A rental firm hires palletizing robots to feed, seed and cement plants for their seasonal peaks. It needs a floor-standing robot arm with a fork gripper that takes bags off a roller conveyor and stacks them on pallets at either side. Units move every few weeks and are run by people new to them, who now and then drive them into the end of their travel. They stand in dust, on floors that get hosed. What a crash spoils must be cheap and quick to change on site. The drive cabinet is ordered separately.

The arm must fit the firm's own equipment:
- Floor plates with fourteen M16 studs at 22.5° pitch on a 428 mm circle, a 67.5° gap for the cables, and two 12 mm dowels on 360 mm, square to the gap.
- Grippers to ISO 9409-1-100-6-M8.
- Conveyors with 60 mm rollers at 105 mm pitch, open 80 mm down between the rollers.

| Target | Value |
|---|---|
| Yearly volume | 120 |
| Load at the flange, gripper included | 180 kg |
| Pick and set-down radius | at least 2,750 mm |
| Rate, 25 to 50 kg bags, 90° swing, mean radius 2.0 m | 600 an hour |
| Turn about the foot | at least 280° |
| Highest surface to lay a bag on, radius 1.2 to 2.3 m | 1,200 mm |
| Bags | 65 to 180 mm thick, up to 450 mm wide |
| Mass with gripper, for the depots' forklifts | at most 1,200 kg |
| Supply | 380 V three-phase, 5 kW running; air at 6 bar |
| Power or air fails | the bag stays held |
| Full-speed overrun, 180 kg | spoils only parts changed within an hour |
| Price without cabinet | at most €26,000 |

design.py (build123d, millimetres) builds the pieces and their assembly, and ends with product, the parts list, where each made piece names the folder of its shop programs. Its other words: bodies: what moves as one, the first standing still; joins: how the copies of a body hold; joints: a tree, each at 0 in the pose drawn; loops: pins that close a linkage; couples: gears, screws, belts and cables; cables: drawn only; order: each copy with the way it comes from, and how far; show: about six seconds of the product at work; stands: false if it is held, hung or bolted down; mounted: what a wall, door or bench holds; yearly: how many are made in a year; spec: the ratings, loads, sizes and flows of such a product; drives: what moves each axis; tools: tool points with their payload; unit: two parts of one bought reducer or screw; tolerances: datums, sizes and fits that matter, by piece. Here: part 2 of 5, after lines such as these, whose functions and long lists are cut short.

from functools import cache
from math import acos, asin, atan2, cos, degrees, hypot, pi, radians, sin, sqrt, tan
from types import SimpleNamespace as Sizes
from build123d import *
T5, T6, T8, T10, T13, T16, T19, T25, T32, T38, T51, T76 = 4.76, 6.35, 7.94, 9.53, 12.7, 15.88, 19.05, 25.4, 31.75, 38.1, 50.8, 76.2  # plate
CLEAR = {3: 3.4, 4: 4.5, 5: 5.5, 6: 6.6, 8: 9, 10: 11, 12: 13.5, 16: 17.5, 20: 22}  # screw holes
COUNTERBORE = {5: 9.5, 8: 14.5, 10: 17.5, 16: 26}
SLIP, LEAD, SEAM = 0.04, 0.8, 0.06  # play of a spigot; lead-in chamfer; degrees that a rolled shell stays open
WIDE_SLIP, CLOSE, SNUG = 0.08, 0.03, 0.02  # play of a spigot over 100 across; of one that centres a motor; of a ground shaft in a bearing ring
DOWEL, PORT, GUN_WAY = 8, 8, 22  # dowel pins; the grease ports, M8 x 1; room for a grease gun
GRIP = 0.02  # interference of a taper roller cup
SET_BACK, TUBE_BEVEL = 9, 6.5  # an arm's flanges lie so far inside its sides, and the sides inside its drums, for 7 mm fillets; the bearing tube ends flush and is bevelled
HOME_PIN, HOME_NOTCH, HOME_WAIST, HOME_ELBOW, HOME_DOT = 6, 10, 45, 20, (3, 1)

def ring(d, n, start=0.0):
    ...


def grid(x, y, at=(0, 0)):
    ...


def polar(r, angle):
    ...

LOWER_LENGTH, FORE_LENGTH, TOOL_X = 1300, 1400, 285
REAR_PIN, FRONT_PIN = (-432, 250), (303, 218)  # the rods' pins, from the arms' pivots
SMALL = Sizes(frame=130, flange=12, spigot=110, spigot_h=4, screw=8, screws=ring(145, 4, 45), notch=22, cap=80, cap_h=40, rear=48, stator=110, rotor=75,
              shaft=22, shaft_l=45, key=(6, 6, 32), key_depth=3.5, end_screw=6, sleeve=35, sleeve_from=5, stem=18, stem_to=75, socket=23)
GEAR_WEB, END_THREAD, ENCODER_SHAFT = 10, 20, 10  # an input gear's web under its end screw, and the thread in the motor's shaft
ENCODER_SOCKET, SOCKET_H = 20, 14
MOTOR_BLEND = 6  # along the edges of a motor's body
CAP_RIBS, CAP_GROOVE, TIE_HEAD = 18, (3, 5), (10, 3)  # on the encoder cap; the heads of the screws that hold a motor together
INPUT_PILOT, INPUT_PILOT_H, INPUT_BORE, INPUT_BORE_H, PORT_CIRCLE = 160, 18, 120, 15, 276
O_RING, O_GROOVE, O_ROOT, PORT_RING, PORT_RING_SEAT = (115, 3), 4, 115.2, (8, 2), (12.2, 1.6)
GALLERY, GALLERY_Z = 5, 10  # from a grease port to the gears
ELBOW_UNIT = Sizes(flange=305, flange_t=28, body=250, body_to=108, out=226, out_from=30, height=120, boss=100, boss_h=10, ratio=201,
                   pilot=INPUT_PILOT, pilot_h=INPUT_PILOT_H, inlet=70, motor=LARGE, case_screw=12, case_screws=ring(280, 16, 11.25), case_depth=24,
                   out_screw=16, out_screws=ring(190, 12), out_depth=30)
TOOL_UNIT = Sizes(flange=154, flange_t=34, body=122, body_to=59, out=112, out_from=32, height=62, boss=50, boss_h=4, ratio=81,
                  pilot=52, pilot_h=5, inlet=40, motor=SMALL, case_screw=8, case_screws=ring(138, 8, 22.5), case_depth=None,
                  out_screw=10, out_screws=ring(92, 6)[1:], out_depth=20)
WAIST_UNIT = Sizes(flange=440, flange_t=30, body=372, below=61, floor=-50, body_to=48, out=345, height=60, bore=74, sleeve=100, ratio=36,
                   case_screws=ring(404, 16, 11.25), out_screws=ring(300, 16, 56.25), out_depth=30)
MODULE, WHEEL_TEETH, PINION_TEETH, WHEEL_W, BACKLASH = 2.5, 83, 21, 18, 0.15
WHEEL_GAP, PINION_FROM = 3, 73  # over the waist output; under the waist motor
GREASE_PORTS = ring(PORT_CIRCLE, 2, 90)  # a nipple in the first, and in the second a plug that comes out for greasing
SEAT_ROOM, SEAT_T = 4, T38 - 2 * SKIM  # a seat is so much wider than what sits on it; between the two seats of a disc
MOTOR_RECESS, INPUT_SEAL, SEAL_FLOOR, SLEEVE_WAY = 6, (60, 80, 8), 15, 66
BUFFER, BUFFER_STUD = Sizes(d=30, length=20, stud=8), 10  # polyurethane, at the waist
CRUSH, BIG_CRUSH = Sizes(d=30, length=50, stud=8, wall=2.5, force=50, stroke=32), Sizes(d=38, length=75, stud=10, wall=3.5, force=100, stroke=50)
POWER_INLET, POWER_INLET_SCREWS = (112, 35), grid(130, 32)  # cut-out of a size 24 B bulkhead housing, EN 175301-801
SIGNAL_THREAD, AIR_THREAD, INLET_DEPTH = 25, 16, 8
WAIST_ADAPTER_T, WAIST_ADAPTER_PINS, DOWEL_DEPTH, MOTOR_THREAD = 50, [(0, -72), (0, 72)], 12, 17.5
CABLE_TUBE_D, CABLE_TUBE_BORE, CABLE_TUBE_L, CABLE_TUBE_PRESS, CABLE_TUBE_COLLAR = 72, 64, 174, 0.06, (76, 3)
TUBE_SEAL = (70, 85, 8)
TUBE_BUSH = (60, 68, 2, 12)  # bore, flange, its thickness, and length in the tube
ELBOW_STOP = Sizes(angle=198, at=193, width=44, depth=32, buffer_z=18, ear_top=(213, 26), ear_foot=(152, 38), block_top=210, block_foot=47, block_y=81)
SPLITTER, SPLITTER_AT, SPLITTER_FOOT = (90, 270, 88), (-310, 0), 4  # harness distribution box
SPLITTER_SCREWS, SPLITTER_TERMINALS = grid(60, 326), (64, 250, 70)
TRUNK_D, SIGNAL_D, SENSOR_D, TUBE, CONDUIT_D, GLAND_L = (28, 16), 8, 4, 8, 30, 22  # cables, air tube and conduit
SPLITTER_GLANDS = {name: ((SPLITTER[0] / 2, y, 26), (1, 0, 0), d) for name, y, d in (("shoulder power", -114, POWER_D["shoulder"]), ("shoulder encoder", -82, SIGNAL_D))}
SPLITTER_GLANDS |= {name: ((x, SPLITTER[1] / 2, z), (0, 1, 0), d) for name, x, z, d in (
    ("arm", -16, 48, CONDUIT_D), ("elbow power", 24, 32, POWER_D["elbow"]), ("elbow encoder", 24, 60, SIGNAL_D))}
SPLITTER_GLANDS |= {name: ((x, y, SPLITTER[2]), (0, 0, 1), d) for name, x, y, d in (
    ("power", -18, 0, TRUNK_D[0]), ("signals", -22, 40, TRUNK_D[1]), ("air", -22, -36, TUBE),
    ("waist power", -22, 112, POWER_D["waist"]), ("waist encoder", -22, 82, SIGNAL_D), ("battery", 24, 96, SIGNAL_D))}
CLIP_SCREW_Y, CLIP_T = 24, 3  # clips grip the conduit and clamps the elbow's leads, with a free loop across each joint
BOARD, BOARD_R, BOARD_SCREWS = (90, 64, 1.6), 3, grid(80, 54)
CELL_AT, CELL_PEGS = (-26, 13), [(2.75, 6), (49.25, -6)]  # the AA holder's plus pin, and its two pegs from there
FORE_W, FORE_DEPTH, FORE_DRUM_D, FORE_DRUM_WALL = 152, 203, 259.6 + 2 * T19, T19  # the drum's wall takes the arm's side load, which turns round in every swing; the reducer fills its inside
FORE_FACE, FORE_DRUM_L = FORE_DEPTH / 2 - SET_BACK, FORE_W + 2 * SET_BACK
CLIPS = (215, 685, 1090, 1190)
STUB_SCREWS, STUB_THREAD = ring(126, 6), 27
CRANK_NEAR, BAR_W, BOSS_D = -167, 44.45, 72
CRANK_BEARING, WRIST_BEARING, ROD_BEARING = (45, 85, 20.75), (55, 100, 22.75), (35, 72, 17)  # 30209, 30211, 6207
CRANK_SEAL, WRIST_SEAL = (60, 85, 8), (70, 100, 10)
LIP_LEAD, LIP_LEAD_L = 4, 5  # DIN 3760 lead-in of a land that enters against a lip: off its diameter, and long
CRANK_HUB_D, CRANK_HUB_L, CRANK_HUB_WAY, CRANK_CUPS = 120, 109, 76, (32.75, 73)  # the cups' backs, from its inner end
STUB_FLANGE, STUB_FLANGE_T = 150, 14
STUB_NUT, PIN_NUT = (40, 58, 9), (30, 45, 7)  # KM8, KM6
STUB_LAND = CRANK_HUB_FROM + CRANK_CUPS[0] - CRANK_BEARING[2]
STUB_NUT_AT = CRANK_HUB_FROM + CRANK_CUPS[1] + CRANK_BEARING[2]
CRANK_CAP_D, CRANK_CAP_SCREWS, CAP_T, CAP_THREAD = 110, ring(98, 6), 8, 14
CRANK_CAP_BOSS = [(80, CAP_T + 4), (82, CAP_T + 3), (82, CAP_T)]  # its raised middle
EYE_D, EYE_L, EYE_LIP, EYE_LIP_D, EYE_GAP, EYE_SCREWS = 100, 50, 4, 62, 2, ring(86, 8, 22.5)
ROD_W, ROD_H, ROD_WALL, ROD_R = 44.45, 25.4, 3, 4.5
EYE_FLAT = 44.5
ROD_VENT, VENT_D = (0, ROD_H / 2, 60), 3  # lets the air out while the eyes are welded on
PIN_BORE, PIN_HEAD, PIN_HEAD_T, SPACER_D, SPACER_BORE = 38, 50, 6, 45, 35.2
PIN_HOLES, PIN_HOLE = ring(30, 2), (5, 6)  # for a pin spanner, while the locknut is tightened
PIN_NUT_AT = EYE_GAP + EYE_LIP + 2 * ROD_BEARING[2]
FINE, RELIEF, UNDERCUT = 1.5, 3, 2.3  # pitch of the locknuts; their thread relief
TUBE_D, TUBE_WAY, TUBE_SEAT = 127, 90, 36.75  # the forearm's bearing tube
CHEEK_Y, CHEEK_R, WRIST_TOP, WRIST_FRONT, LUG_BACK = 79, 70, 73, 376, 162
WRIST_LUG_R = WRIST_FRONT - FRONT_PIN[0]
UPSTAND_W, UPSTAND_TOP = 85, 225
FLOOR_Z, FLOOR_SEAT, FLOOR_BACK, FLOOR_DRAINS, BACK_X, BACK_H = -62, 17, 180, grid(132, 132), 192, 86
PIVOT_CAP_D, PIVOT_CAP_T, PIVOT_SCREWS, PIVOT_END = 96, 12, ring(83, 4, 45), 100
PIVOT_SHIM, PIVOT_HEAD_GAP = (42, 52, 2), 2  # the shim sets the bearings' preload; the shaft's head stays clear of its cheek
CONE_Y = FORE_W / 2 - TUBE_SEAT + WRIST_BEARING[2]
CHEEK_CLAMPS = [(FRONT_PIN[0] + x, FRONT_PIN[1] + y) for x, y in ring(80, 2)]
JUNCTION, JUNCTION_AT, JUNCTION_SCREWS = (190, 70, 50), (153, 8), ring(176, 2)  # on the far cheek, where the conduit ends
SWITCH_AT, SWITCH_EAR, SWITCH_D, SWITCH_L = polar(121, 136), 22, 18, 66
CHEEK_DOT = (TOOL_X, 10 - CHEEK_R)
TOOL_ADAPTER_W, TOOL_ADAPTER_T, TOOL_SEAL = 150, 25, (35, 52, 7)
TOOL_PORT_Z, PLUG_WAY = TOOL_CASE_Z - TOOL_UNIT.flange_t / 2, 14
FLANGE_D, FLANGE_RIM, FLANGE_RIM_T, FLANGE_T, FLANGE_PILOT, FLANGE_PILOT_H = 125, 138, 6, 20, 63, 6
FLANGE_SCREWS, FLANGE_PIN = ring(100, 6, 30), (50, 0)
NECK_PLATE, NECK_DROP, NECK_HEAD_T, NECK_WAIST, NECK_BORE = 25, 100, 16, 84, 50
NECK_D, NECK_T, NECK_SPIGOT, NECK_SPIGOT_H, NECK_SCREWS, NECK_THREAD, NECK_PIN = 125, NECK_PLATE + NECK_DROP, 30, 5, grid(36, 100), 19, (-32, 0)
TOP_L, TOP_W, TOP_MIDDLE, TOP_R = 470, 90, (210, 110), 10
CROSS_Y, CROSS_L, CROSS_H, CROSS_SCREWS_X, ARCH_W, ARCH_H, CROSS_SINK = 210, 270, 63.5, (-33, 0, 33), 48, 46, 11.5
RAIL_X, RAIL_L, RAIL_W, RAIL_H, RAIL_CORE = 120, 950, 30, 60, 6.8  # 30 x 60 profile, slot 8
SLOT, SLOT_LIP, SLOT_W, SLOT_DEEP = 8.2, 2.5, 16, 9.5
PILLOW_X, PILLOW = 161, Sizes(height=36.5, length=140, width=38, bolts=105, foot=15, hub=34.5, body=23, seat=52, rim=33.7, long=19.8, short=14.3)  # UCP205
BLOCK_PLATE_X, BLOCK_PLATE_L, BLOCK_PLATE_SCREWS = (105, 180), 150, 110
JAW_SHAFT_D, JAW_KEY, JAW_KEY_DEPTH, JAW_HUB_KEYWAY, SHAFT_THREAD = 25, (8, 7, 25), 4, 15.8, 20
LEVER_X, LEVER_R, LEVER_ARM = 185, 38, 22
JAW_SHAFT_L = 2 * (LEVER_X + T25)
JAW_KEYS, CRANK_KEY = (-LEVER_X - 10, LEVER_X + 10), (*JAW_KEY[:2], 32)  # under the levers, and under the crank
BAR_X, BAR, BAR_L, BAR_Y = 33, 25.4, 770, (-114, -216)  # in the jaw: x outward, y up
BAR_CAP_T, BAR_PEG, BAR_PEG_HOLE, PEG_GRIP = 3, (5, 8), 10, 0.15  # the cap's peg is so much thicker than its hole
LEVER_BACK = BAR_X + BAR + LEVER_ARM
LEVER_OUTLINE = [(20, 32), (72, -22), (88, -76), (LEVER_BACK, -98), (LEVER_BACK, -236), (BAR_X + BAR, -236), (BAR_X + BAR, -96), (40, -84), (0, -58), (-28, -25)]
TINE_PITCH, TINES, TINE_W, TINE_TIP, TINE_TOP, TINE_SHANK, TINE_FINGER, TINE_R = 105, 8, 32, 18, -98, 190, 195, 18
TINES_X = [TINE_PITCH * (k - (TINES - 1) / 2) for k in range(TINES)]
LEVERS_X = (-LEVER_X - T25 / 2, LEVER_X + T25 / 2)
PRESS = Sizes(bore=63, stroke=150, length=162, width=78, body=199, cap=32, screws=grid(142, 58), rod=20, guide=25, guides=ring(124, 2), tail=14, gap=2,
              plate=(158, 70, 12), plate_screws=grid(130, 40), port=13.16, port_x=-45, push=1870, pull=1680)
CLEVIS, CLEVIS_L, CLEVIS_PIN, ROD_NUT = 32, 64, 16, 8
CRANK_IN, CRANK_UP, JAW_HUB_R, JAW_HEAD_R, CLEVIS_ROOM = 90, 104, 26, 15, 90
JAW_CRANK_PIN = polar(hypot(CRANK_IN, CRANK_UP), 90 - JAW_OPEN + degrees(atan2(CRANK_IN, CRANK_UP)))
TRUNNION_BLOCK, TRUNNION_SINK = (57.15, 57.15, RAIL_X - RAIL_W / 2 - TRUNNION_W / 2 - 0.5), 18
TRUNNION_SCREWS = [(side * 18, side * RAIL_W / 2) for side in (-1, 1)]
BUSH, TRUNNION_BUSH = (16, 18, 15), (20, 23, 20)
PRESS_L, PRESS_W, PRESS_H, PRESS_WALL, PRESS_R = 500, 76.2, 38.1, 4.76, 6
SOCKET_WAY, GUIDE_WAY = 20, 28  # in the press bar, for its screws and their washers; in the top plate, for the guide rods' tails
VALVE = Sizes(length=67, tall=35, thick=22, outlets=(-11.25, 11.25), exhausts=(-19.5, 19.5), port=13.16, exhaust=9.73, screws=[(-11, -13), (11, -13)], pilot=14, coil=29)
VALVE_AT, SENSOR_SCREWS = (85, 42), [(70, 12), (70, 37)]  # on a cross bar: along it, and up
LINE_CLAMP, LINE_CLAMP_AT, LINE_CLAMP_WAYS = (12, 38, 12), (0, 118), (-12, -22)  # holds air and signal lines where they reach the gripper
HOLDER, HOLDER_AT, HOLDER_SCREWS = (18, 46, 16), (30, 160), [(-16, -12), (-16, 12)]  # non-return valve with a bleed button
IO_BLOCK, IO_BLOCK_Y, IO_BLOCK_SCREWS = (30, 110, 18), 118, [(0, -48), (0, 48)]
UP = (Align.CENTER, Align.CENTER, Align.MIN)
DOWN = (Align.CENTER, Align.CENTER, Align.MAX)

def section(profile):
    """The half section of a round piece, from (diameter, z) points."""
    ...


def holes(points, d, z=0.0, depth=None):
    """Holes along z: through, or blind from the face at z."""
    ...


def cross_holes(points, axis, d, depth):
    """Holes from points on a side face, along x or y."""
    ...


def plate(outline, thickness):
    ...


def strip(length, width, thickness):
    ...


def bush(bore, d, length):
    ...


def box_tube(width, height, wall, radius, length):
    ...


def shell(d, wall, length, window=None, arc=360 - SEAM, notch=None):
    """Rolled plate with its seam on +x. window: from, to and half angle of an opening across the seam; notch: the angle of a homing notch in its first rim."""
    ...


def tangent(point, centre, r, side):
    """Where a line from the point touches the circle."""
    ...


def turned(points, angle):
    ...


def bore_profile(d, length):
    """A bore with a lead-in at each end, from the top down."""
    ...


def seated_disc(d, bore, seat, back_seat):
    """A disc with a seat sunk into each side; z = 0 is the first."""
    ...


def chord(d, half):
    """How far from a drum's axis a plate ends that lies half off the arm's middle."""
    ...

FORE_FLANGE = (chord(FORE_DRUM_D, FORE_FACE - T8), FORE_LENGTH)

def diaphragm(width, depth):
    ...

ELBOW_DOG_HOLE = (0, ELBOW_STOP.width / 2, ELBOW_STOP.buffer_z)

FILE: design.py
def make_elbow_dog():
    with BuildPart() as dog:
        Box(ELBOW_STOP.depth, ELBOW_STOP.width, T32, align=UP)
        cross_holes([ELBOW_DOG_HOLE], Axis.Y, CRUSH.stud, ELBOW_STOP.width)
    return dog.part


def make_forearm_side():
    start = chord(FORE_DRUM_D, FORE_DEPTH / 2) + 2
    with BuildPart() as side:
        with BuildSketch():
            with Locations((start, 0)):
                Rectangle(FORE_LENGTH - start, FORE_DEPTH, align=(Align.MIN, Align.CENTER))
            with Locations((FORE_LENGTH, 0)):
                Circle(FORE_DEPTH / 2)
                Circle(TUBE_D / 2, mode=Mode.SUBTRACT)
            Circle(FORE_DRUM_D / 2, mode=Mode.SUBTRACT)
        extrude(amount=T8)
    return side.part


def make_forearm_bottom():
    return strip(FORE_FLANGE[1] - FORE_FLANGE[0], FORE_W - 2 * T8, T8)


CLIP_SCREWS = [(x - FORE_FLANGE[0], CLIP_SCREW_Y) for x in CLIPS]


def make_forearm_top():
    with BuildPart() as top:
        add(make_forearm_bottom())
        holes(CLIP_SCREWS, 6)
    return top.part


def make_forearm_diaphragm():
    return diaphragm(FORE_W - 2 * T8, 2 * (FORE_FACE - T8))


NOSE_PORT = (0, -FORE_FACE, FORE_W / 2 - T8)


def make_forearm_nose():
    with BuildPart() as nose:
        add(shell(2 * FORE_FACE, T8, FORE_W - 2 * T8, arc=180))
        cross_holes([NOSE_PORT], Axis.Y, GUN_WAY, 2 * T8)
    return nose.part


def make_forearm_drum():
    return shell(FORE_DRUM_D, FORE_DRUM_WALL, FORE_DRUM_L)


def make_forearm_bulkhead():  # z = 0 is the seat of the reducer's output
    with BuildPart() as disc:
        add(seated_disc(FORE_DRUM_D - 2 * FORE_DRUM_WALL, ELBOW_UNIT.boss, ELBOW_UNIT.out + SEAT_ROOM, STUB_FLANGE + SEAT_ROOM))
        holes(ELBOW_UNIT.out_screws, CLEAR[ELBOW_UNIT.out_screw])
        holes(STUB_SCREWS, 10, -SEAT_T, STUB_THREAD)
    return disc.part


def cup_seat(bearing, way, end, depth):
    """The seat of a taper roller cup, from the end of a tube to the way through it; depth is negative from the top."""
    lead = LEAD if depth > 0 else -LEAD
    return [(bearing[1] + 2 * LEAD, end), (bearing[1] - GRIP, end + lead), (bearing[1] - GRIP, end + depth), (way, end + depth)]


TUBE_SEATS = (cup_seat(WRIST_BEARING, TUBE_WAY, 0, TUBE_SEAT), cup_seat(WRIST_BEARING, TUBE_WAY, FORE_W, -TUBE_SEAT))
TUBE_BEVELS = [[(TUBE_D - 2 * TUBE_BEVEL, end), (TUBE_D, end + inward * TUBE_BEVEL)] for end, inward in ((0, 1), (FORE_W, -1))]
TUBE_PORT = (TUBE_D / 2, 0, FORE_W / 2)


def make_bearing_tube():
    with BuildPart() as tube:
        revolve(section([*TUBE_BEVELS[0], *TUBE_BEVELS[1][::-1], *TUBE_SEATS[1], *TUBE_SEATS[0][::-1]]), Axis.Z)
        cross_holes([TUBE_PORT], Axis.X, PORT, TUBE_D / 4)
    return tube.part


# ================================================================ crank and rods
def bar_between(a, b):
    with BuildSketch() as bar:
        with Locations(Location(((a[0] + b[0]) / 2, (a[1] + b[1]) / 2), degrees(atan2(b[1] - a[1], b[0] - a[0])))):
            Rectangle(hypot(b[0] - a[0], b[1] - a[1]), BAR_W)
        with Locations(REAR_PIN, FRONT_PIN):
            Circle(BOSS_D / 2, mode=Mode.SUBTRACT)
        Circle(CRANK_HUB_D / 2, mode=Mode.SUBTRACT)
    return bar.sketch


def make_crank_top_bar():
    with BuildPart() as bar:
        extrude(bar_between(REAR_PIN, FRONT_PIN), T25)
    return bar.part


def crank_leg(pin):
    with BuildPart() as leg:
        extrude(bar_between((0, 0), pin), T25)
        extrude(bar_between(REAR_PIN, FRONT_PIN), T25, mode=Mode.SUBTRACT)
    return leg.part


def make_crank_rear_leg():
    return crank_leg(REAR_PIN)


def make_crank_front_leg():
    return crank_leg(FRONT_PIN)


def make_crank_boss():
    with BuildPart() as boss:
        revolve(section([(BOSS_D, 0), (BOSS_D, T25), *bore_profile(PIN_BORE, T25)]), Axis.Z)
    return boss.part


HUB_SEATS = (cup_seat(CRANK_BEARING, CRANK_HUB_WAY, 0, CRANK_CUPS[0]), cup_seat(CRANK_BEARING, CRANK_HUB_WAY, CRANK_HUB_L, CRANK_CUPS[1] - CRANK_HUB_L))


def make_crank_hub():
    with BuildPart() as hub:
        revolve(section([(CRANK_HUB_D, 0), (CRANK_HUB_D, CRANK_HUB_L), *HUB_SEATS[1], *HUB_SEATS[0][::-1]]), Axis.Z)
        holes(CRANK_CAP_SCREWS, 5, CRANK_HUB_L, CAP_THREAD)
    return hub.part


def threaded_end(nut, seat, at):
    """A locknut's thread and the start of the bearing seat behind it, from the free end."""
    end = at + nut[2] + 2
    return [(nut[0] - 2, end), (nut[0], end - 1), (nut[0], at - 1), (seat - 2 * LEAD, at - 1), (seat, at - 1 - LEAD)]


def relief(nut, at):
    return section([(nut[0] - UNDERCUT, at - 1), (nut[0] + 1, at - 1), (nut[0] + 1, at - 1 + RELIEF), (nut[0] - UNDERCUT, at - 1 + RELIEF)])


STUB_D = CRANK_BEARING[0] - SNUG  # the locknut slides the cones to set their play
STUB = [*threaded_end(STUB_NUT, STUB_D, STUB_NUT_AT), (STUB_D, STUB_LAND), (CRANK_SEAL[0] - 2, STUB_LAND), (CRANK_SEAL[0], STUB_LAND - 2),
        (CRANK_SEAL[0], STUB_FLANGE_T), (STUB_FLANGE, STUB_FLANGE_T)]
STUB_SPIGOT = [(ELBOW_UNIT.boss - SLIP - 2 * LEAD, -10), (ELBOW_UNIT.boss - SLIP, LEAD - 10), (ELBOW_UNIT.boss - SLIP, 0), (STUB_FLANGE, 0)]


def make_stub_shaft():
    with BuildPart() as stub:
        revolve(section([(0, STUB[0][1]), *STUB, *STUB_SPIGOT[::-1], (0, STUB_SPIGOT[0][1])]), Axis.Z)
        revolve(relief(STUB_NUT, STUB_NUT_AT), Axis.Z, mode=Mode.SUBTRACT)
        holes(STUB_SCREWS, CLEAR[10])
    return stub.part


def cap_profiles(d, bore, reach, hollow):
    """Outside of a bearing cap from its spigot's end to its rim, and its hollow."""
    return ([(bore - SLIP - 2 * LEAD, -reach), (bore - SLIP, LEAD - reach), (bore - SLIP, 0), (d, 0)], [(d - 2, CAP_T), (d, CAP_T - 1), (d, 0)], [(hollow, -reach), (hollow, 0)])


CRANK_CAP = cap_profiles(CRANK_CAP_D, CRANK_BEARING[1] - GRIP, 4, 74)
EYE_CAP = cap_profiles(EYE_D, ROD_BEARING[1], EYE_L - EYE_LIP - 2 * ROD_BEARING[2], EYE_LIP_D)
CAP_SINK = 5


def bearing_cap(profiles, screws):
    spigot, rim, hollow = profiles
    with BuildPart() as cap:
        revolve(section([*spigot, *rim[1::-1], (0, CAP_T), (0, 0), *hollow[::-1]]), Axis.Z)
        holes(screws, CLEAR[5])
        holes(screws, COUNTERBORE[5], CAP_T, CAP_SINK)
    return cap.part


def make_crank_cap():
    with BuildPart() as cap:
        add(bearing_cap(CRANK_CAP, CRANK_CAP_SCREWS))
        revolve(section([(0, CRANK_CAP_BOSS[0][1]), *CRANK_CAP_BOSS, (0, CAP_T)]), Axis.Z)
    return cap.part


def make_eye_cap():
    return bearing_cap(EYE_CAP, EYE_SCREWS)


# H7: the cap clamps the outer rings against the lip
EYE_BORE = [*bore_profile(ROD_BEARING[1], EYE_L)[:2], (ROD_BEARING[1], EYE_LIP), (EYE_LIP_D, EYE_LIP), (EYE_LIP_D, 0)]


def make_rod_eye():
    with BuildPart() as eye:
        revolve(section([(EYE_D, 0), (EYE_D, EYE_L), *EYE_BORE]), Axis.Z)
        split(bisect_by=Plane.YZ.offset(EYE_FLAT), keep=Keep.BOTTOM)  # the tube is welded to this flat
        holes(EYE_SCREWS, 5, EYE_L, CAP_THREAD)
    return eye.part


def rod(centres):
    with BuildPart() as link:
        add(box_tube(ROD_W, ROD_H, ROD_WALL, ROD_R, centres - 2 * EYE_FLAT))
        cross_holes([ROD_VENT], Axis.Y, VENT_D, 2 * ROD_WALL)
    return link.part


def make_rear_rod():
    return rod(LOWER_LENGTH)


def make_front_rod():
    return rod(FORE_LENGTH)


PIN_D, PIN_SEAT = ROD_BEARING[0] - SNUG, PIN_BORE - SNUG  # pushed in by hand; the locknut clamps inner rings, spacer and lug against the head
PIN = [*threaded_end(PIN_NUT, PIN_D, PIN_NUT_AT), (PIN_D, -LEAD), (PIN_SEAT - 2 * LEAD, -LEAD), (PIN_SEAT, -2 * LEAD), (PIN_SEAT, -T25), (PIN_HEAD, -T25), (PIN_HEAD, -T25 - PIN_HEAD_T)]


def make_rod_pin():
    with BuildPart() as pin:
        revolve(section([(0, PIN[0][1]), *PIN, (0, PIN[-1][1])]), Axis.Z)
        revolve(relief(PIN_NUT, PIN_NUT_AT), Axis.Z, mode=Mode.SUBTRACT)
        holes(PIN_HOLES, PIN_HOLE[0], PIN[-1][1], PIN_HOLE[1])
    return pin.part


def make_pin_spacer():
    return bush(SPACER_BORE, SPACER_D, EYE_GAP + EYE_LIP)


# ================================================================ wrist
def cheek_outline():
    with BuildSketch() as outline:
        Circle(CHEEK_R)
        Polygon((0, -CHEEK_R), (WRIST_FRONT, -CHEEK_R), (WRIST_FRONT, WRIST_TOP), (LUG_BACK, WRIST_TOP), tangent((LUG_BACK, WRIST_TOP), (0, 0), CHEEK_R, 1), align=None)
    return outline.sketch


CHEEK_BOX_SCREWS, CHEEK_PORT = [(JUNCTION_AT[0] + x, JUNCTION_AT[1] + y) for x, y in JUNCTION_SCREWS], (TOOL_X, TOOL_PORT_Z)


def make_far_cheek():
    with BuildPart() as cheek:
        with BuildSketch():
            add(cheek_outline())
            with Locations(Location((SWITCH_AT[0] / 2, SWITCH_AT[1] / 2), degrees(atan2(SWITCH_AT[1], SWITCH_AT[0])))):
                SlotCenterToCenter(hypot(*SWITCH_AT), 2 * SWITCH_EAR)
        extrude(amount=T25)
        Hole(WRIST_SEAL[0] / 2)
        holes(PIVOT_SCREWS, 6)
        holes(CHEEK_BOX_SCREWS, 5)
        holes([SWITCH_AT], SWITCH_D)
        holes([CHEEK_PORT], PLUG_WAY)
    return cheek.part


def make_near_cheek():
    foot = (LUG_BACK, WRIST_TOP)
    with BuildPart() as cheek:
        with BuildSketch():
            add(cheek_outline())
            with Locations(FRONT_PIN):
                Circle(WRIST_LUG_R)
            Polygon(foot, (WRIST_FRONT, WRIST_TOP), (WRIST_FRONT, FRONT_PIN[1]), tangent(foot, FRONT_PIN, WRIST_LUG_R, -1), align=None)
        extrude(amount=T25)
        Hole(WRIST_SEAL[0] / 2)
        holes([FRONT_PIN], PIN_BORE)
        holes(PIVOT_SCREWS[::2] + CHEEK_CLAMPS, CLEAR[6])  # hold it while it is bored; under the caps
        holes([CHEEK_DOT], HOME_DOT[0], T25, HOME_DOT[1])
    return cheek.part


def make_wrist_front():
    return plate([(-CHEEK_Y, -CHEEK_R), (CHEEK_Y, -CHEEK_R), (CHEEK_Y, WRIST_TOP), (UPSTAND_W - CHEEK_Y, WRIST_TOP), (4 - CHEEK_Y, UPSTAND_TOP), (-CHEEK_Y, UPSTAND_TOP)], T10)


BACK_PORT = (TOOL_PORT_Z - FLOOR_Z - T19, 0)


def make_wrist_back():  # the arch at its foot lets the grease gun in
    with BuildPart() as back:
        with BuildSketch():
            Rectangle(BACK_H, 2 * CHEEK_Y, align=(Align.MIN, Align.CENTER))
            SlotCenterToCenter(2 * BACK_PORT[0], GUN_WAY, mode=Mode.SUBTRACT)
        extrude(amount=T10)
    return back.part


def make_wrist_floor():
    with BuildPart() as floor:
        with BuildSketch():
            with Locations((FLOOR_BACK - TOOL_X, 0)):
                Rectangle(WRIST_FRONT - T10 - FLOOR_BACK, 2 * CHEEK_Y, align=(Align.MIN, Align.CENTER))
        extrude(amount=T19)
        holes([(0, 0)], TOOL_UNIT.flange + 2, T19, T19 - FLOOR_SEAT)
        holes(FLOOR_DRAINS, CLEAR[6])
        Hole(TOOL_UNIT.body / 2)
        holes(TOOL_UNIT.case_screws, TOOL_UNIT.case_screw)
    return floor.part


CHEEK_OUT = CHEEK_Y + T25
PIVOT_LAND, PIVOT_D = WRIST_SEAL[0] - SLIP, WRIST_BEARING[0] - SNUG  # the wrist stays level, so the load stands still on the cones, and they slide on
WRIST_SHAFT = [(WRIST_BEARING[0] - 2 * LEAD, PIVOT_END), (PIVOT_D, PIVOT_END - LEAD), (PIVOT_D, -CONE_Y), (PIVOT_LAND - LIP_LEAD, -CONE_Y),
               (PIVOT_LAND, -CONE_Y - LIP_LEAD_L), (PIVOT_LAND, -CHEEK_OUT - PIVOT_HEAD_GAP), (PIVOT_CAP_D, -CHEEK_OUT - PIVOT_HEAD_GAP)]
WRIST_SHAFT_HEAD = [(PIVOT_CAP_D - 3, -CHEEK_OUT - PIVOT_CAP_T), (PIVOT_CAP_D, 1.5 - CHEEK_OUT - PIVOT_CAP_T), WRIST_SHAFT[-1]]
PIVOT_THREAD = 34


def make_wrist_shaft():
    with BuildPart() as shaft:
        revolve(section([(0, PIVOT_END), *WRIST_SHAFT, *WRIST_SHAFT_HEAD[1::-1], (0, WRIST_SHAFT_HEAD[0][1])]), Axis.Z)
        holes([(0, 0)], 16, PIVOT_END, PIVOT_THREAD)
    return shaft.part


PIVOT_SLEEVE = [(PIVOT_LAND - LIP_LEAD, CONE_Y), (PIVOT_LAND, CONE_Y + LIP_LEAD_L), (PIVOT_LAND, CHEEK_OUT), (PIVOT_CAP_D, CHEEK_OUT)]
PIVOT_SOCKET = [(WRIST_BEARING[0] + 2 * LEAD, CONE_Y), (PIVOT_D + SLIP, CONE_Y + LEAD), (PIVOT_D + SLIP, PIVOT_END + PIVOT_SHIM[2])]
PIVOT_CAP_TOP = CHEEK_OUT + PIVOT_CAP_T


def make_pivot_cap():
    with BuildPart() as cap:
        revolve(section([*PIVOT_SLEEVE, (PIVOT_CAP_D, PIVOT_CAP_TOP), (0, PIVOT_CAP_TOP), (0, PIVOT_SOCKET[-1][1]), *PIVOT_SOCKET[::-1]]), Axis.Z)
        Hole(CLEAR[16] / 2)
        holes(PIVOT_SCREWS, CLEAR[6])
    return cap.part


TOOL_ADAPTER_SINK = 9


def make_tool_adapter():
    with BuildPart() as adapter:
        with BuildSketch():
            RectangleRounded(TOOL_ADAPTER_W, TOOL_ADAPTER_W, 20)
        extrude(amount=TOOL_ADAPTER_T)
        holes([(0, 0)], SMALL.spigot, TOOL_ADAPTER_T, MOTOR_RECESS)
        Hole(TOOL_SEAL[1] / 2)
        holes(SMALL.screws, SMALL.screw)
        holes(TOOL_UNIT.case_screws, CLEAR[8])
        holes(TOOL_UNIT.case_screws, COUNTERBORE[8], TOOL_ADAPTER_T, TOOL_ADAPTER_SINK)
    return adapter.part


FLANGE_OUTSIDE = [(FLANGE_D - 2 * LEAD, 0), (FLANGE_D, LEAD), (FLANGE_D, FLANGE_T - FLANGE_RIM_T - 4), (FLANGE_RIM, FLANGE_T - FLANGE_RIM_T), (FLANGE_RIM, FLANGE_T)]
FLANGE_BORE = [(FLANGE_PILOT + 2 * LEAD, 0), (FLANGE_PILOT, LEAD), (FLANGE_PILOT, FLANGE_PILOT_H), (TOOL_UNIT.boss, FLANGE_PILOT_H), (TOOL_UNIT.boss, FLANGE_T)]
FLANGE_SINK, FLANGE_DOT = 11, (0, -FLANGE_RIM / 2, FLANGE_T - FLANGE_RIM_T / 2)


def make_tool_flange():
    with BuildPart() as flange:
        revolve(section([*FLANGE_OUTSIDE, *FLANGE_BORE[::-1]]), Axis.Z)
        holes(FLANGE_SCREWS, 8)
        holes([FLANGE_PIN], DOWEL, 0, DOWEL_DEPTH)
        holes(TOOL_UNIT.out_screws, CLEAR[10])
        holes(TOOL_UNIT.out_screws, COUNTERBORE[10], 0, FLANGE_SINK)
        cross_holes([FLANGE_DOT], Axis.Y, *HOME_DOT)
    return flange.part


# ================================================================ gripper
NECK_PILOT = [(FLANGE_PILOT - SLIP - 2 * LEAD, NECK_SPIGOT_H), (FLANGE_PILOT - SLIP, NECK_SPIGOT_H - LEAD), (FLANGE_PILOT - SLIP, 0), (NECK_D, 0)]
NECK_FOOT = [(NECK_SPIGOT - SLIP - 2 * LEAD, -NECK_T - NECK_SPIGOT_H), (NECK_SPIGOT - SLIP, LEAD - NECK_T - NECK_SPIGOT_H), (NECK_SPIGOT - SLIP, -NECK_T), (NECK_D, -NECK_T)]
SINK = 9  # counterbore for an M8 head
DOWEL_SLOT = (DOWEL + 2, DOWEL + SLIP)  # spigots centre the neck and the top plate, the dowels only clock them


def dowel_slot(at, z):
    with BuildSketch(Plane.XY.offset(z)) as slot:
        with Locations(at):
            SlotOverall(*DOWEL_SLOT)
    return slot.sketch


def make_neck():  # its upper screws go in through the foot, beside the waist
    with BuildPart() as neck:
        revolve(section([(0, NECK_SPIGOT_H), *NECK_PILOT, *NECK_FOOT[::-1], (0, NECK_FOOT[0][1])]), Axis.Z)
        revolve(section([(NECK_WAIST, -NECK_DROP), (NECK_D + 1, -NECK_DROP), (NECK_D + 1, -NECK_HEAD_T), (NECK_WAIST, -NECK_HEAD_T)]), Axis.Z, mode=Mode.SUBTRACT)
        holes([(0, 0)], NECK_BORE, NECK_SPIGOT_H, NECK_DROP + 15)
        holes(FLANGE_SCREWS, CLEAR[8])
        holes(FLANGE_SCREWS, COUNTERBORE[8], -NECK_T, NECK_PLATE + 1)
        extrude(dowel_slot(FLANGE_PIN, 0), -DOWEL_DEPTH, mode=Mode.SUBTRACT)
        holes([NECK_PIN], DOWEL, -NECK_T, DOWEL_DEPTH)
        holes(NECK_SCREWS, 10, -NECK_T, NECK_THREAD)
    return neck.part


TOP_SCREWS = [(x, y) for y in (-CROSS_Y, CROSS_Y) for x in CROSS_SCREWS_X]
TOP_TAPS = [*[(x, IO_BLOCK_Y + y) for x, y in IO_BLOCK_SCREWS], *[(HOLDER_AT[0] + x, HOLDER_AT[1] + y) for x, y in HOLDER_SCREWS], LINE_CLAMP_AT]


def make_top_plate():
    with BuildPart() as top:
        with BuildSketch() as outline:
            Rectangle(TOP_W, TOP_L)
            Rectangle(*TOP_MIDDLE)
            fillet(outline.vertices(), TOP_R)
        extrude(amount=T16)
        Hole(NECK_SPIGOT / 2)
        extrude(dowel_slot(NECK_PIN, T16), -DOWEL_DEPTH, mode=Mode.SUBTRACT)
        holes(NECK_SCREWS, CLEAR[10])
        holes(PRESS.guides, GUIDE_WAY)
        holes(PRESS.screws + TOP_SCREWS, CLEAR[8])
        holes(PRESS.screws, COUNTERBORE[8], T16, SINK)
        holes(TOP_TAPS, 4)
    return top.part


CROSS_RAIL_SCREWS, CROSS_TOP_SCREWS = [(-RAIL_X, 0), (RAIL_X, 0)], [(x, 0) for x in CROSS_SCREWS_X]
CROSS_VALVE_SCREWS = [(VALVE_AT[0] + x, T25 / 2, VALVE_AT[1] + y) for x, y in VALVE.screws]
CROSS_SENSOR_SCREWS = [(x - 12, -T25 / 2, z) for x, z in SENSOR_SCREWS]
CROSS_THREAD, SMALL_THREAD = 22, 14


def make_cross_bar():
    with BuildPart() as bar:
        Box(CROSS_L, T25, CROSS_H, align=UP)
        Box(ARCH_W, T25, ARCH_H, align=UP, mode=Mode.SUBTRACT)  # the jaw crank swings here
        holes(CROSS_RAIL_SCREWS, CLEAR[8])
        holes(CROSS_RAIL_SCREWS, COUNTERBORE[8], CROSS_H, CROSS_SINK)
        holes(CROSS_TOP_SCREWS, 8, CROSS_H, CROSS_THREAD)
        cross_holes(CROSS_VALVE_SCREWS, Axis.Y, 4, SMALL_THREAD)
        cross_holes(CROSS_SENSOR_SCREWS, Axis.Y, 3, SMALL_THREAD)
    return bar.part


def rail_outline():
    """The corners of the profile with its six T-slots."""
    slot = [(-SLOT / 2, 0), (-SLOT / 2, SLOT_LIP), (-SLOT_W / 2, SLOT_LIP), (-SLOT_W / 2, 5), (-4.3, SLOT_DEEP), (4.3, SLOT_DEEP), (SLOT_W / 2, 5), (SLOT_W / 2, SLOT_LIP), (SLOT / 2, SLOT_LIP), (SLOT / 2, 0)]
    outline = []
    for angle, half, off, slots in ((0, RAIL_W, RAIL_H, [0]), (90, RAIL_H, RAIL_W, [-RAIL_W / 2, RAIL_W / 2])) * 2:
        side = [(1 - half / 2, 0), *[(at + x, y) for at in slots for x, y in slot], (half / 2 - 1, 0)]
        outline += turned([(x, y - off / 2) for x, y in side], angle + 180 * (len(outline) > 30))
    return outline


RAIL_CORES = [(0, -RAIL_W / 2), (0, RAIL_W / 2)]


def make_rail():
    with BuildPart() as rail:
        with BuildSketch():
            Polygon(*rail_outline(), align=None)
            Rectangle(RAIL_W - 8, 9, mode=Mode.SUBTRACT)
        extrude(amount=RAIL_L / 2, both=True)
        holes(RAIL_CORES, RAIL_CORE)
    return rail.part


PLATE_RAIL_SCREWS = [(RAIL_X, y * BLOCK_PLATE_SCREWS / 2) for y in (-1, 1)]

PLATE_BOLTS = [(PILLOW_X, y * PILLOW.bolts / 2) for y in (-1, 1)]


def make_block_plate():
    with BuildPart() as base:
        with BuildSketch():
            with Locations((sum(BLOCK_PLATE_X) / 2, 0)):
                RectangleRounded(BLOCK_PLATE_X[1] - BLOCK_PLATE_X[0], BLOCK_PLATE_L, 5)
        extrude(amount=T13)
        holes(PLATE_RAIL_SCREWS, CLEAR[8])
        holes(PLATE_BOLTS, CLEAR[10])
    return base.part


def make_trunnion_block():
    with BuildPart() as block:
        Box(*TRUNNION_BLOCK, align=UP)
        Hole(TRUNNION_BUSH[1] / 2)
        holes(TRUNNION_SCREWS, CLEAR[8])
        holes(TRUNNION_SCREWS, COUNTERBORE[8], TRUNNION_BLOCK[2], TRUNNION_SINK)
    return block.part


def make_press_bar():  # a closed tube: a flat face with round edges lies on the bag
    with BuildPart() as bar:
        with BuildSketch(Plane.YZ):
            with Locations((0, PRESS_H / 2)):
                RectangleRounded(PRESS_W, PRESS_H, PRESS_R)
                RectangleRounded(PRESS_W - 2 * PRESS_WALL, PRESS_H - 2 * PRESS_WALL, PRESS_R - PRESS_WALL, mode=Mode.SUBTRACT)
        extrude(amount=PRESS_L / 2, both=True)
        holes(PRESS.plate_screws, CLEAR[8])
        holes(PRESS.plate_screws, SOCKET_WAY, PRESS_H, PRESS_H / 2)
    return bar.part


def make_jaw_shaft():
    with BuildPart() as shaft:
        Cylinder(JAW_SHAFT_D / 2 - 0.01, JAW_SHAFT_L)
        with BuildSketch(Plane.YZ.offset(JAW_SHAFT_D / 2 - JAW_KEY_DEPTH)):
            with Locations(*[(0, z) for z in JAW_KEYS]):
                SlotOverall(JAW_KEY[2], JAW_KEY[0], rotation=90)
            SlotOverall(CRANK_KEY[2], CRANK_KEY[0], rotation=90)
        extrude(amount=JAW_KEY_DEPTH, mode=Mode.SUBTRACT)
        for end in (-1, 1):
            holes([(0, 0)], 8, end * JAW_SHAFT_L / 2, SHAFT_THREAD)
    return shaft.part


def keyed_bore(radius, thickness):
    """Bore and keyway of a hub on a jaw shaft, and a set screw across from the key."""
    revolve(section([(0, thickness), *bore_profile(JAW_SHAFT_D, thickness), (0, 0)]), Axis.Z, mode=Mode.SUBTRACT)
    Box(JAW_HUB_KEYWAY, JAW_KEY[0], thickness, align=(Align.MIN, Align.CENTER, Align.MIN), mode=Mode.SUBTRACT)
    cross_holes([(-radius, 0, thickness / 2)], Axis.X, 6, radius - 5)


def make_swing_lever():
    with BuildPart() as lever:
        with BuildSketch() as outline:
            Polygon(*LEVER_OUTLINE[::-1], align=None)
            fillet([v for v in outline.vertices() if (v.X, v.Y) in (LEVER_OUTLINE[1], LEVER_OUTLINE[2], LEVER_OUTLINE[8])], 25)
            Circle(LEVER_R)
        extrude(amount=T25)
        keyed_bore(LEVER_R, T25)
        cross_holes([(LEVER_BACK, y, T25 / 2) for y in BAR_Y], Axis.X, CLEAR[8], LEVER_ARM)
    return lever.part


def make_jaw_crank():
    reach, angle = hypot(*JAW_CRANK_PIN), degrees(atan2(JAW_CRANK_PIN[1], JAW_CRANK_PIN[0]))
    with BuildPart() as crank:
        with BuildSketch():
            Circle(JAW_HUB_R)
            with Locations(JAW_CRANK_PIN):
                Circle(JAW_HEAD_R)
            Polygon(*turned([(0, -20), (reach, -5), (reach, 14), (0, 20)], angle), align=None)
        extrude(amount=T32)
        keyed_bore(JAW_HUB_R, T32)
        for z in (0, T32):
            holes([JAW_CRANK_PIN], CLEVIS_ROOM, z, (T32 - T16) / 2)
        holes([JAW_CRANK_PIN], BUSH[1])
    return crank.part


def make_tine_bar():
    with BuildPart() as bar:
        Box(BAR, BAR, BAR_L)
        cross_holes([(0, 0, z) for z in TINES_X], Axis.X, CLEAR[6], BAR)
        cross_holes([(0, 0, z) for z in LEVERS_X], Axis.X, 8, BAR)
        for end in (-1, 1):
            holes([(0, 0)], BAR_PEG[0], end * BAR_L / 2, BAR_PEG_HOLE)
    return bar.part


TINE_SCREWS = [(TINE_TOP - y, 0) for y in BAR_Y]


def finger_outline(knee):
    """A tine seen on its finger, from where the bend ends: it tapers to a round tip, which spares the bags."""
    with BuildSketch() as finger:
        Polygon((-TINE_W / 2, knee), (TINE_W / 2, knee), (TINE_TIP / 2, TINE_FINGER), (-TINE_TIP / 2, TINE_FINGER), align=None)
        fillet(finger.vertices().group_by(Axis.Y)[-1], TINE_TIP / 2 - 1)
    return finger.sketch


def make_jaw_tine():
    knee = TINE_R + T10
    with BuildPart() as tine:
        with BuildSketch(Plane.XZ):
            with Locations((TINE_SHANK - knee, knee)):
                Circle(knee)
                Circle(TINE_R, mode=Mode.SUBTRACT)
                Rectangle(knee, knee, align=(Align.MIN, Align.MAX), mode=Mode.INTERSECT)
            Rectangle(TINE_SHANK - knee, T10, align=Align.MIN)
        extrude(amount=TINE_W / 2, both=True)
        extrude(Plane.YZ.offset(TINE_SHANK - T10) * finger_outline(knee), T10)
        holes(TINE_SCREWS, 6)
    return tine.part


def make_battery_board():
    with BuildPart() as board:
        with BuildSketch():
            RectangleRounded(*BOARD[:2], BOARD_R)
        extrude(amount=BOARD[2])
        holes(BOARD_SCREWS, 3.2)
        holes([(CELL_AT[0] + x, CELL_AT[1] + y) for x, y in CELL_PEGS], 2.6)
    return board.part


# ================================================================ bought parts
HEAD = {3: (5.5, 2.5), 4: (7, 3), 5: (8.5, 4), 6: (10, 5), 8: (13, 6), 10: (16, 8), 12: (18, 10), 16: (24, 14)}  # diameter, key
NUT = {10: (16, 8.4, 11.4), 16: (24, ROD_NUT, ROD_NUT), SWITCH_D: (24, 4, 4)}  # across flats, height of the flats, and with the locking collar
WASHER, PRESS_WASHER, END_WASHER, EARTH_WASHER = (10.5, 20, 2), (8.4, 16, 1.6), (8.4, 30, 1.5), (6.4, 12, 1.6)


def round_part(profile):
    with BuildPart() as piece:
        revolve(section(profile), Axis.Z)
    return piece.part


def hexagon(across, start, end, mode=Mode.ADD):
    with BuildSketch(Plane.XY.offset(start)) as flats:
        RegularPolygon(across / 2, 6, major_radius=False)
    extrude(flats.sketch, end - start, mode=mode)


def boss(place, axis, d, length, mode=Mode.ADD):
    with Locations(Plane(place, z_dir=axis)):
        Cylinder(d / 2, length, align=UP, mode=mode)


@cache
def screw(d, length):
    head, key = HEAD[d]
    with BuildPart() as cap_screw:
        revolve(section([(0, -length), (d, -length), (d, 0), (head, 0), (head, 0.9 * d), (0.9 * head, d), (0, d)]), Axis.Z)
        hexagon(key, 0.45 * d, d, Mode.SUBTRACT)
    return cap_screw.part


@cache
def set_screw(length):
    with BuildPart() as grub:
        revolve(section([(0, -length), (4.8, -length), (6, 0.6 - length), (6, 0), (0, 0)]), Axis.Z)
        hexagon(3, -0.4 * length, 0, Mode.SUBTRACT)
    return grub.part


@cache
def nut(d):
    across_flats, flats, height = NUT[d]
    with BuildPart() as hex_nut:
        hexagon(across_flats, 0, flats)
        Cylinder(across_flats / 2 - 0.5, height, align=UP)
        Hole(d / 2)
    return hex_nut.part


def dowel():
    return round_part([(0, 0), (6.4, 0), (DOWEL, LEAD), (DOWEL, 20 - LEAD), (6.4, 20), (0, 20)])


def locknut(size):
    with BuildPart() as km:
        add(bush(*size))
        with PolarLocations(size[1] / 2, 4):
            Box(4, 5, size[2], align=UP, mode=Mode.SUBTRACT)
    return km.part


def key(size):
    """A parallel key along z, its underside on x = 0."""
    with BuildPart() as feather:
        with BuildSketch(Plane.YZ):
            SlotOverall(size[2], size[0], rotation=90)
        extrude(amount=size[1])
    return feather.part


def seal(size):
    d, outer, w = size
    return round_part([(outer, 0), (outer, w), (outer - 4, w), (outer - 4, 0.25 * w), (d + 6, 0.25 * w), (d + 6, 0.95 * w), (d + 3, 0.95 * w), (d - 0.2, 0.7 * w), (d + 3, 0.25 * w), (d + 3, 0)])


def o_ring(size):
    with BuildPart() as cord:
        Torus(sum(size) / 2, size[1] / 2)
    return cord.part


RACE, RACE_ANGLE = 0.813, 15  # a cup's raceway at its back, as a share of its diameter


def taper_cup(size):
    _, outer, width = size
    return round_part([(RACE * outer, 0), (outer - 2, 0), (outer, 1), (outer, 0.77 * width), (RACE * outer + 2 * 0.77 * width * tan(radians(RACE_ANGLE)), 0.77 * width)])


def taper_cone(size):
    bore, outer, width = size
    roller, slope = 0.235 * (outer - bore), tan(radians(RACE_ANGLE))
    pitch = RACE * outer / 2 + slope * width / 2 - (roller / 2 + 0.04) / cos(radians(RACE_ANGLE))
    low, high = (2 * pitch - roller + side * 0.76 * width * slope for side in (-1, 1))
    with BuildPart() as cone:
        revolve(section([(bore, 0.12 * width), (low + 0.3, 0.12 * width), (high + 0.3, 0.88 * width), (high + 5, 0.88 * width), (high + 5, width), (bore + 3, width), (bore, width - 1.5)]), Axis.Z)
        with Locations(*[Rot(0, 0, 360 * k / 19) * Pos(pitch, 0, width / 2) * Rot(0, RACE_ANGLE, 0) for k in range(19)]):
            Cylinder(roller / 2, 0.6 * width)
    return cone.part


BALL_RINGS, BALL, BALLS = (47, 61), 11, 9  # the shoulders and balls of a 6207


def ball_outer():
    """The outer ring with its seals and balls."""
    (inner, outer), (_, d, w) = BALL_RINGS, ROD_BEARING
    with BuildPart() as race:
        revolve(section([(inner + 0.1, 1), (outer, 1), (outer, 0), (d - 2, 0), (d, 1), (d, w - 1), (d - 2, w), (outer, w), (outer, w - 1), (inner + 0.1, w - 1),
                         (inner + 0.1, w - 2), (outer, w - 2), (outer, 2), (inner + 0.1, 2)]), Axis.Z)
        with Locations(*[(x, y, w / 2) for x, y in ring(sum(BALL_RINGS) / 2, BALLS, 20)]):
            Sphere(BALL / 2)
    return race.part


def ball_inner():
    with BuildPart() as race:
        add(bush(ROD_BEARING[0], BALL_RINGS[0], ROD_BEARING[2]))
        with Locations((0, 0, ROD_BEARING[2] / 2)):
            Torus(sum(BALL_RINGS) / 4, BALL / 2 + 0.02, mode=Mode.SUBTRACT)
    return race.part


def nipple():
    with BuildPart() as fitting:
        revolve(section([(2.5, -5.5), (PORT, -5.5), (PORT, 3), (4.9, 4.4), (4.9, 5.8), (6.5, 6.8), (6.5, 7.9), (3.2, 10.5), (0, 10.5), (0, 3), (2.5, 3)]), Axis.Z)
        hexagon(9, 0, 3)
    return fitting.part


def grease_plug():
    with BuildPart() as stopper:
        Cylinder(PORT / 2, PORT, align=DOWN)
        hexagon(4, -4, 0, Mode.SUBTRACT)
    return stopper.part


def tube_bush():
    bore, flange, thick, length = TUBE_BUSH
    return round_part([(bore, -length), (CABLE_TUBE_BORE, -length), (CABLE_TUBE_BORE, 0), (flange, 0), (flange, thick), (bore + 2 * thick, thick), (bore, 0)])


def buffer(b):
    return round_part([(0, -BUFFER_STUD), (b.stud, -BUFFER_STUD), (b.stud, 0), (b.d, 0), (b.d, b.length - 3), (b.d - 6, b.length), (0, b.length)])


def crush_buffer(b):
    """A sleeve on a studded foot, with a hexagon socket in the foot."""
    bore, foot = b.d - 2 * b.wall, 8
    with BuildPart() as sleeve:
        revolve(section([(0, -BUFFER_STUD), (b.stud, -BUFFER_STUD), (b.stud, 0), (b.d, 0), (b.d, b.length - b.wall), (b.d - b.wall, b.length), (bore, b.length), (bore, foot), (0, foot)]), Axis.Z)
        hexagon(b.stud, foot / 2, foot, Mode.SUBTRACT)
    return sleeve.part


# ---------------------------------------------------------------- servo motors: z = 0 on the flange, the shaft toward +z, the sockets toward +y
def power_socket(m, length):
    return Plane((0, m.frame / 2 + SOCKET_H, 26 - length), x_dir=(1, 0, 0), z_dir=(0, 1, 0)).location


def encoder_socket(m, length):
    return Plane((0, m.cap / 2 + SOCKET_H, -length - m.cap_h / 2), x_dir=(1, 0, 0), z_dir=(0, 1, 0)).location


def motor_housing(m, length):
    with BuildPart() as housing:
        with BuildSketch():
            RectangleRounded(m.frame, m.frame, 8)
        extrude(amount=-m.flange)
        for start, end, width in ((m.flange, length - m.rear, m.frame - 4), (length - m.rear, length, m.frame)):
            with BuildSketch(Plane.XY.offset(-start)) as outline:
                Rectangle(width, width)
                with GridLocations(m.frame, m.frame, 2, 2):
                    RectangleRounded(2 * m.notch, 2 * m.notch, m.notch / 2, mode=Mode.SUBTRACT)
                fillet([v for v in outline.vertices() if max(abs(v.X), abs(v.Y)) > width / 2 - 1], MOTOR_BLEND)
            extrude(amount=start - end)
        Cylinder((m.spigot - CLOSE) / 2, m.spigot_h, align=UP)
        revolve(section([(0, -length), (m.cap, -length), (m.cap, 6 - length - m.cap_h), (m.cap - 12, -length - m.cap_h), (0, -length - m.cap_h)]), Axis.Z)
        with Locations((0, 0, -length - 6)), PolarLocations(m.cap / 2, CAP_RIBS - 2, 360 / CAP_RIBS * 6, 360 - 720 / CAP_RIBS):
            Box(2 * CAP_GROOVE[0], CAP_GROOVE[1], m.cap_h, align=DOWN, mode=Mode.SUBTRACT)
        for x, y in grid(m.frame - 2 * m.notch - TIE_HEAD[0] - 4, m.frame - 2 * m.notch - TIE_HEAD[0] - 4):
            boss((x, y, -length), (0, 0, -1), *TIE_HEAD)
        boss(power_socket(m, length).position, (0, -1, 0), m.socket, SOCKET_H + 2)
        boss(encoder_socket(m, length).position, (0, -1, 0), ENCODER_SOCKET, SOCKET_H + 3)
        revolve(section([(0, m.spigot_h), (m.shaft + 0.1, m.spigot_h), (m.shaft + 0.1, -m.flange), (m.stator, -m.flange), (m.stator, 10 - length), (ENCODER_SHAFT + 0.1, 10 - length),
                         (ENCODER_SHAFT + 0.1, -length), (m.cap - 16, -length), (m.cap - 16, 6 - length - m.cap_h), (0, 6 - length - m.cap_h)]), Axis.Z, mode=Mode.SUBTRACT)
        holes(m.screws, CLEAR[m.screw], 0, m.flange)
    return housing.part


def motor_stator(m, length):
    return round_part([(m.rotor + 1, -m.flange), (m.stator, -m.flange), (m.stator, m.rear - length), (m.rotor + 1, m.rear - length)])


def motor_brake(m, length):
    return round_part([(m.shaft + 0.1, m.rear - 6 - length), (m.stator, m.rear - 6 - length), (m.stator, 10 - length), (m.shaft + 0.1, 10 - length)])


def motor_encoder(length):
    return round_part([(ENCODER_SHAFT + 0.1, -length), (58, -length), (58, -length - 26), (0, -length - 26), (0, -length - 20), (ENCODER_SHAFT + 0.1, -length - 20)])


def key_place(m):
    return Pos(m.shaft / 2 - m.key_depth, 0, m.shaft_l - 5 - m.key[2] / 2)


def motor_rotor(m, length):
    with BuildPart() as rotor:
        revolve(section([(0, m.shaft_l), (m.shaft - 2, m.shaft_l), (m.shaft, m.shaft_l - 1), (m.shaft, -m.flange - 0.1), (m.shaft + 10, -m.flange - 0.1), (m.shaft + 10, -m.flange - 6),
                         (m.rotor, -m.flange - 6), (m.rotor, m.rear - length), (m.shaft, m.rear - length), (m.shaft, 10.1 - length), (ENCODER_SHAFT, 10.1 - length),
                         (ENCODER_SHAFT, -length - 18), (0, -length - 18)]), Axis.Z)
        add(key_place(m) * key(m.key), mode=Mode.SUBTRACT)
        holes([(0, 0)], m.end_screw, m.shaft_l, END_THREAD)
    return rotor.part


def plug(d):
    """An elbow plug on a motor's socket; its cable leaves toward +x."""
    with BuildPart() as shell_body:
        revolve(section([(d, -10), (d + 7, -10), (d + 7, 6), (d, 6), (d, 1.3 * d), (0.8 * d, 1.4 * d), (0, 1.4 * d), (0, 0), (d, 0)][::-1]), Axis.Z)
        boss((0, 0, 0.9 * d), (1, 0, 0), 0.8 * d, 1.4 * d)
    return shell_body.part


def plug_mouth(socket, d):
    return socket * Pos(1.4 * d, 0, 0.9 * d) * Rot(0, 90, 0)


# ---------------------------------------------------------------- reducers: z = 0 on the case's seat, the output toward +z
def gear_outline(teeth):
    """Involute teeth of 20 degrees, the first on +x."""
    r = MODULE * teeth / 2
    base = r * cos(radians(20))

    def half(radius):
        involute = lambda a: tan(a) - a
        return degrees((pi * MODULE / 2 - BACKLASH / 2) / (2 * r) + involute(radians(20)) - involute(acos(min(1, base / radius))))

    radii = [r + MODULE * k for k in (-1.25, -0.7, -0.3, 0.1, 0.55, 1)]
    flank = [(radius, -half(radius)) for radius in radii] + [(radius, half(radius)) for radius in radii[::-1]]
    return [polar(radius, 360 * k / teeth + angle) for k in range(teeth) for radius, angle in flank]


def input_gear(m, top=None):
    """The keyed gear on a motor's shaft; with top, the waist pinion, whose teeth stand on the sleeve."""
    web, room = m.shaft_l + GEAR_WEB, HEAD[m.end_screw][0] + 1.5
    sleeve_to, end = (top, top + WHEEL_W + 3) if top else (web, m.stem_to)
    with BuildPart() as gear:
        revolve(section([(0, m.sleeve_from), (m.sleeve, m.sleeve_from), (m.sleeve, sleeve_to - 3), (m.sleeve - 3, sleeve_to), (m.stem, sleeve_to), (m.stem, end), (0, end)]), Axis.Z)
        if top:
            with BuildSketch(Plane.XY.offset(top)):
                Polygon(*gear_outline(PINION_TEETH), align=None)
            extrude(amount=end - top)
        holes([(0, 0)], m.shaft, 0, m.shaft_l)
        Hole(CLEAR[m.end_screw] / 2)
        holes([(0, 0)], room, end, end - web)
        Box(m.shaft / 2 - m.key_depth + m.key[1] + 0.3, m.key[0], m.shaft_l, align=(Align.MIN, Align.CENTER, Align.MIN), mode=Mode.SUBTRACT)
    return gear.part


TOOL_PORTS = [Plane((*polar(TOOL_UNIT.flange / 2 - 1, angle), TOOL_UNIT.flange_t / 2), z_dir=(*polar(1, angle), 0)).location for angle in (180, 270)]


def reducer_case(u):
    pilot, body = u.pilot - (WIDE_SLIP if u.pilot > 100 else SLIP), u.body - WIDE_SLIP
    with BuildPart() as case:
        revolve(section([(u.flange, 0), (pilot, 0), (pilot, LEAD - u.pilot_h), (pilot - 2 * LEAD, -u.pilot_h), (u.inlet, -u.pilot_h), (u.inlet, u.out_from - 0.1),
                         (u.out + 0.1, u.out_from - 0.1), (u.out + 0.1, u.body_to), (body - 2, u.body_to), (body, u.body_to - 1), (body, u.flange_t), (u.flange, u.flange_t)]), Axis.Z)
        if u.case_depth:
            holes(u.case_screws, u.case_screw, 0, u.case_depth)
            mouth = [(b, INPUT_BORE_H - u.pilot_h - z) for b, z in bore_profile(INPUT_BORE, INPUT_BORE_H)[:2]]
            revolve(section([(0, -u.pilot_h), *mouth, (INPUT_BORE, INPUT_BORE_H - u.pilot_h), (0, INPUT_BORE_H - u.pilot_h)]), Axis.Z, mode=Mode.SUBTRACT)
            holes(GREASE_PORTS, PORT_RING_SEAT[0], 0, PORT_RING_SEAT[1])
            holes(GREASE_PORTS, GALLERY, 0, GALLERY_Z + GALLERY)
            cross_holes([(0, 0, GALLERY_Z)], Axis.Y, GALLERY, PORT_CIRCLE / 2)
        else:
            holes(u.case_screws, CLEAR[u.case_screw])
            for port in TOOL_PORTS:
                with Locations(port):
                    Cylinder(PLUG_WAY / 2, 2, align=UP, mode=Mode.SUBTRACT)
                    Hole(PORT / 2, PORT + 3)
                    Hole(GALLERY / 2, u.flange / 2)
    return case.part


def reducer_output(u):
    top = u.height + u.boss_h
    with BuildPart() as carrier:
        revolve(section([(u.motor.stem + 1, u.out_from), (u.out, u.out_from), (u.out, u.height), (u.boss - SLIP, u.height), (u.boss - SLIP, top - LEAD), (u.boss - SLIP - 2 * LEAD, top),
                         (0, top), (0, u.height - 8), (u.motor.stem + 1, u.height - 8)]), Axis.Z)
        holes(u.out_screws, u.out_screw, u.height, u.out_depth)
    return carrier.part


def waist_case():
    u = WAIST_UNIT
    with BuildPart() as case:
        revolve(section([(u.flange, 0), (u.body - WIDE_SLIP, 0), (u.body - WIDE_SLIP, 1 - u.below), (u.body - 2, -u.below), (u.bore, -u.below), (u.bore, u.floor - 0.1), (u.out + 0.1, u.floor - 0.1),
                         (u.out + 0.1, u.body_to), (u.body, u.body_to), (u.body, u.flange_t), (u.flange, u.flange_t)]), Axis.Z)
        holes(u.case_screws, CLEAR[16])
        holes([(0, 0)], TUBE_SEAL[1], -u.below, TUBE_SEAL[2])  # the cable tube's seal
    return case.part


def waist_output():
    u = WAIST_UNIT
    with BuildPart() as carrier:
        revolve(section([(u.sleeve + 0.1, u.floor), (u.out - WIDE_SLIP, u.floor), (u.out - WIDE_SLIP, u.height - 1), (u.out - 2, u.height), (u.sleeve + 0.1, u.height)]), Axis.Z)
        holes(u.out_screws, 16, u.height, u.out_depth)
    return carrier.part


def centre_gear():
    u = WAIST_UNIT
    with BuildPart() as wheel:
        with BuildSketch(Plane.XY.offset(u.height + WHEEL_GAP)):
            Polygon(*gear_outline(WHEEL_TEETH), align=None)
        extrude(amount=WHEEL_W)
        revolve(section([(0, u.floor), (u.sleeve, u.floor), (u.sleeve, u.height + 0.1), (u.sleeve + 10, u.height + 0.1), (u.sleeve + 10, u.height + WHEEL_GAP), (0, u.height + WHEEL_GAP)]), Axis.Z)
        Hole(u.bore / 2)
    return wheel.part


# ---------------------------------------------------------------- harness
def power_inlet():
    with BuildPart() as inlet:
        Box(140, 43, 4, align=UP)
        Box(120, 36, 28, align=UP)
        Box(POWER_INLET[0] - 4, POWER_INLET[1] - 4, 18, align=DOWN)
        with Locations((0, 0, 14)):
            Box(111, 28, 14, align=UP, mode=Mode.SUBTRACT)
        holes(POWER_INLET_SCREWS, CLEAR[4])
    return inlet.part


def panel_socket(thread, across, bore, depth=None):
    with BuildPart() as socket:
        revolve(section([(0, -INLET_DEPTH), (thread, -INLET_DEPTH), (thread, 0), (thread - 2, 0), (thread - 2, 24), (0, 24)]), Axis.Z)
        hexagon(across, 0, 5)
        holes([(0, 0)], bore, 24, depth)
    return socket.part


def gland(place, axis, cable):
    boss(place, axis, cable + 12, 6)
    boss(place, axis, cable + 9, GLAND_L)
    boss(Vector(place) - Vector(axis) * 4, axis, cable, GLAND_L + 4, Mode.SUBTRACT)


def distribution_box():
    width, length, height = SPLITTER
    with BuildPart() as box:
        Box(width, length + 76, SPLITTER_FOOT, align=UP)
        Box(width, length, height, align=UP)
        with Locations((0, 0, SPLITTER_FOOT)):
            Box(width - 6, length - 6, height - SPLITTER_FOOT - 3, align=UP, mode=Mode.SUBTRACT)
        with Locations((0, 0, height - 14)):  # the seam of its lid
            add(box_tube(width + 2, length + 2, 1.5, 2, 1), mode=Mode.SUBTRACT)
        Box(*SPLITTER_TERMINALS, align=UP)
        for place, axis, cable in SPLITTER_GLANDS.values():
            gland(place, axis, cable)
        holes(SPLITTER_SCREWS, CLEAR[6])
    return box.part
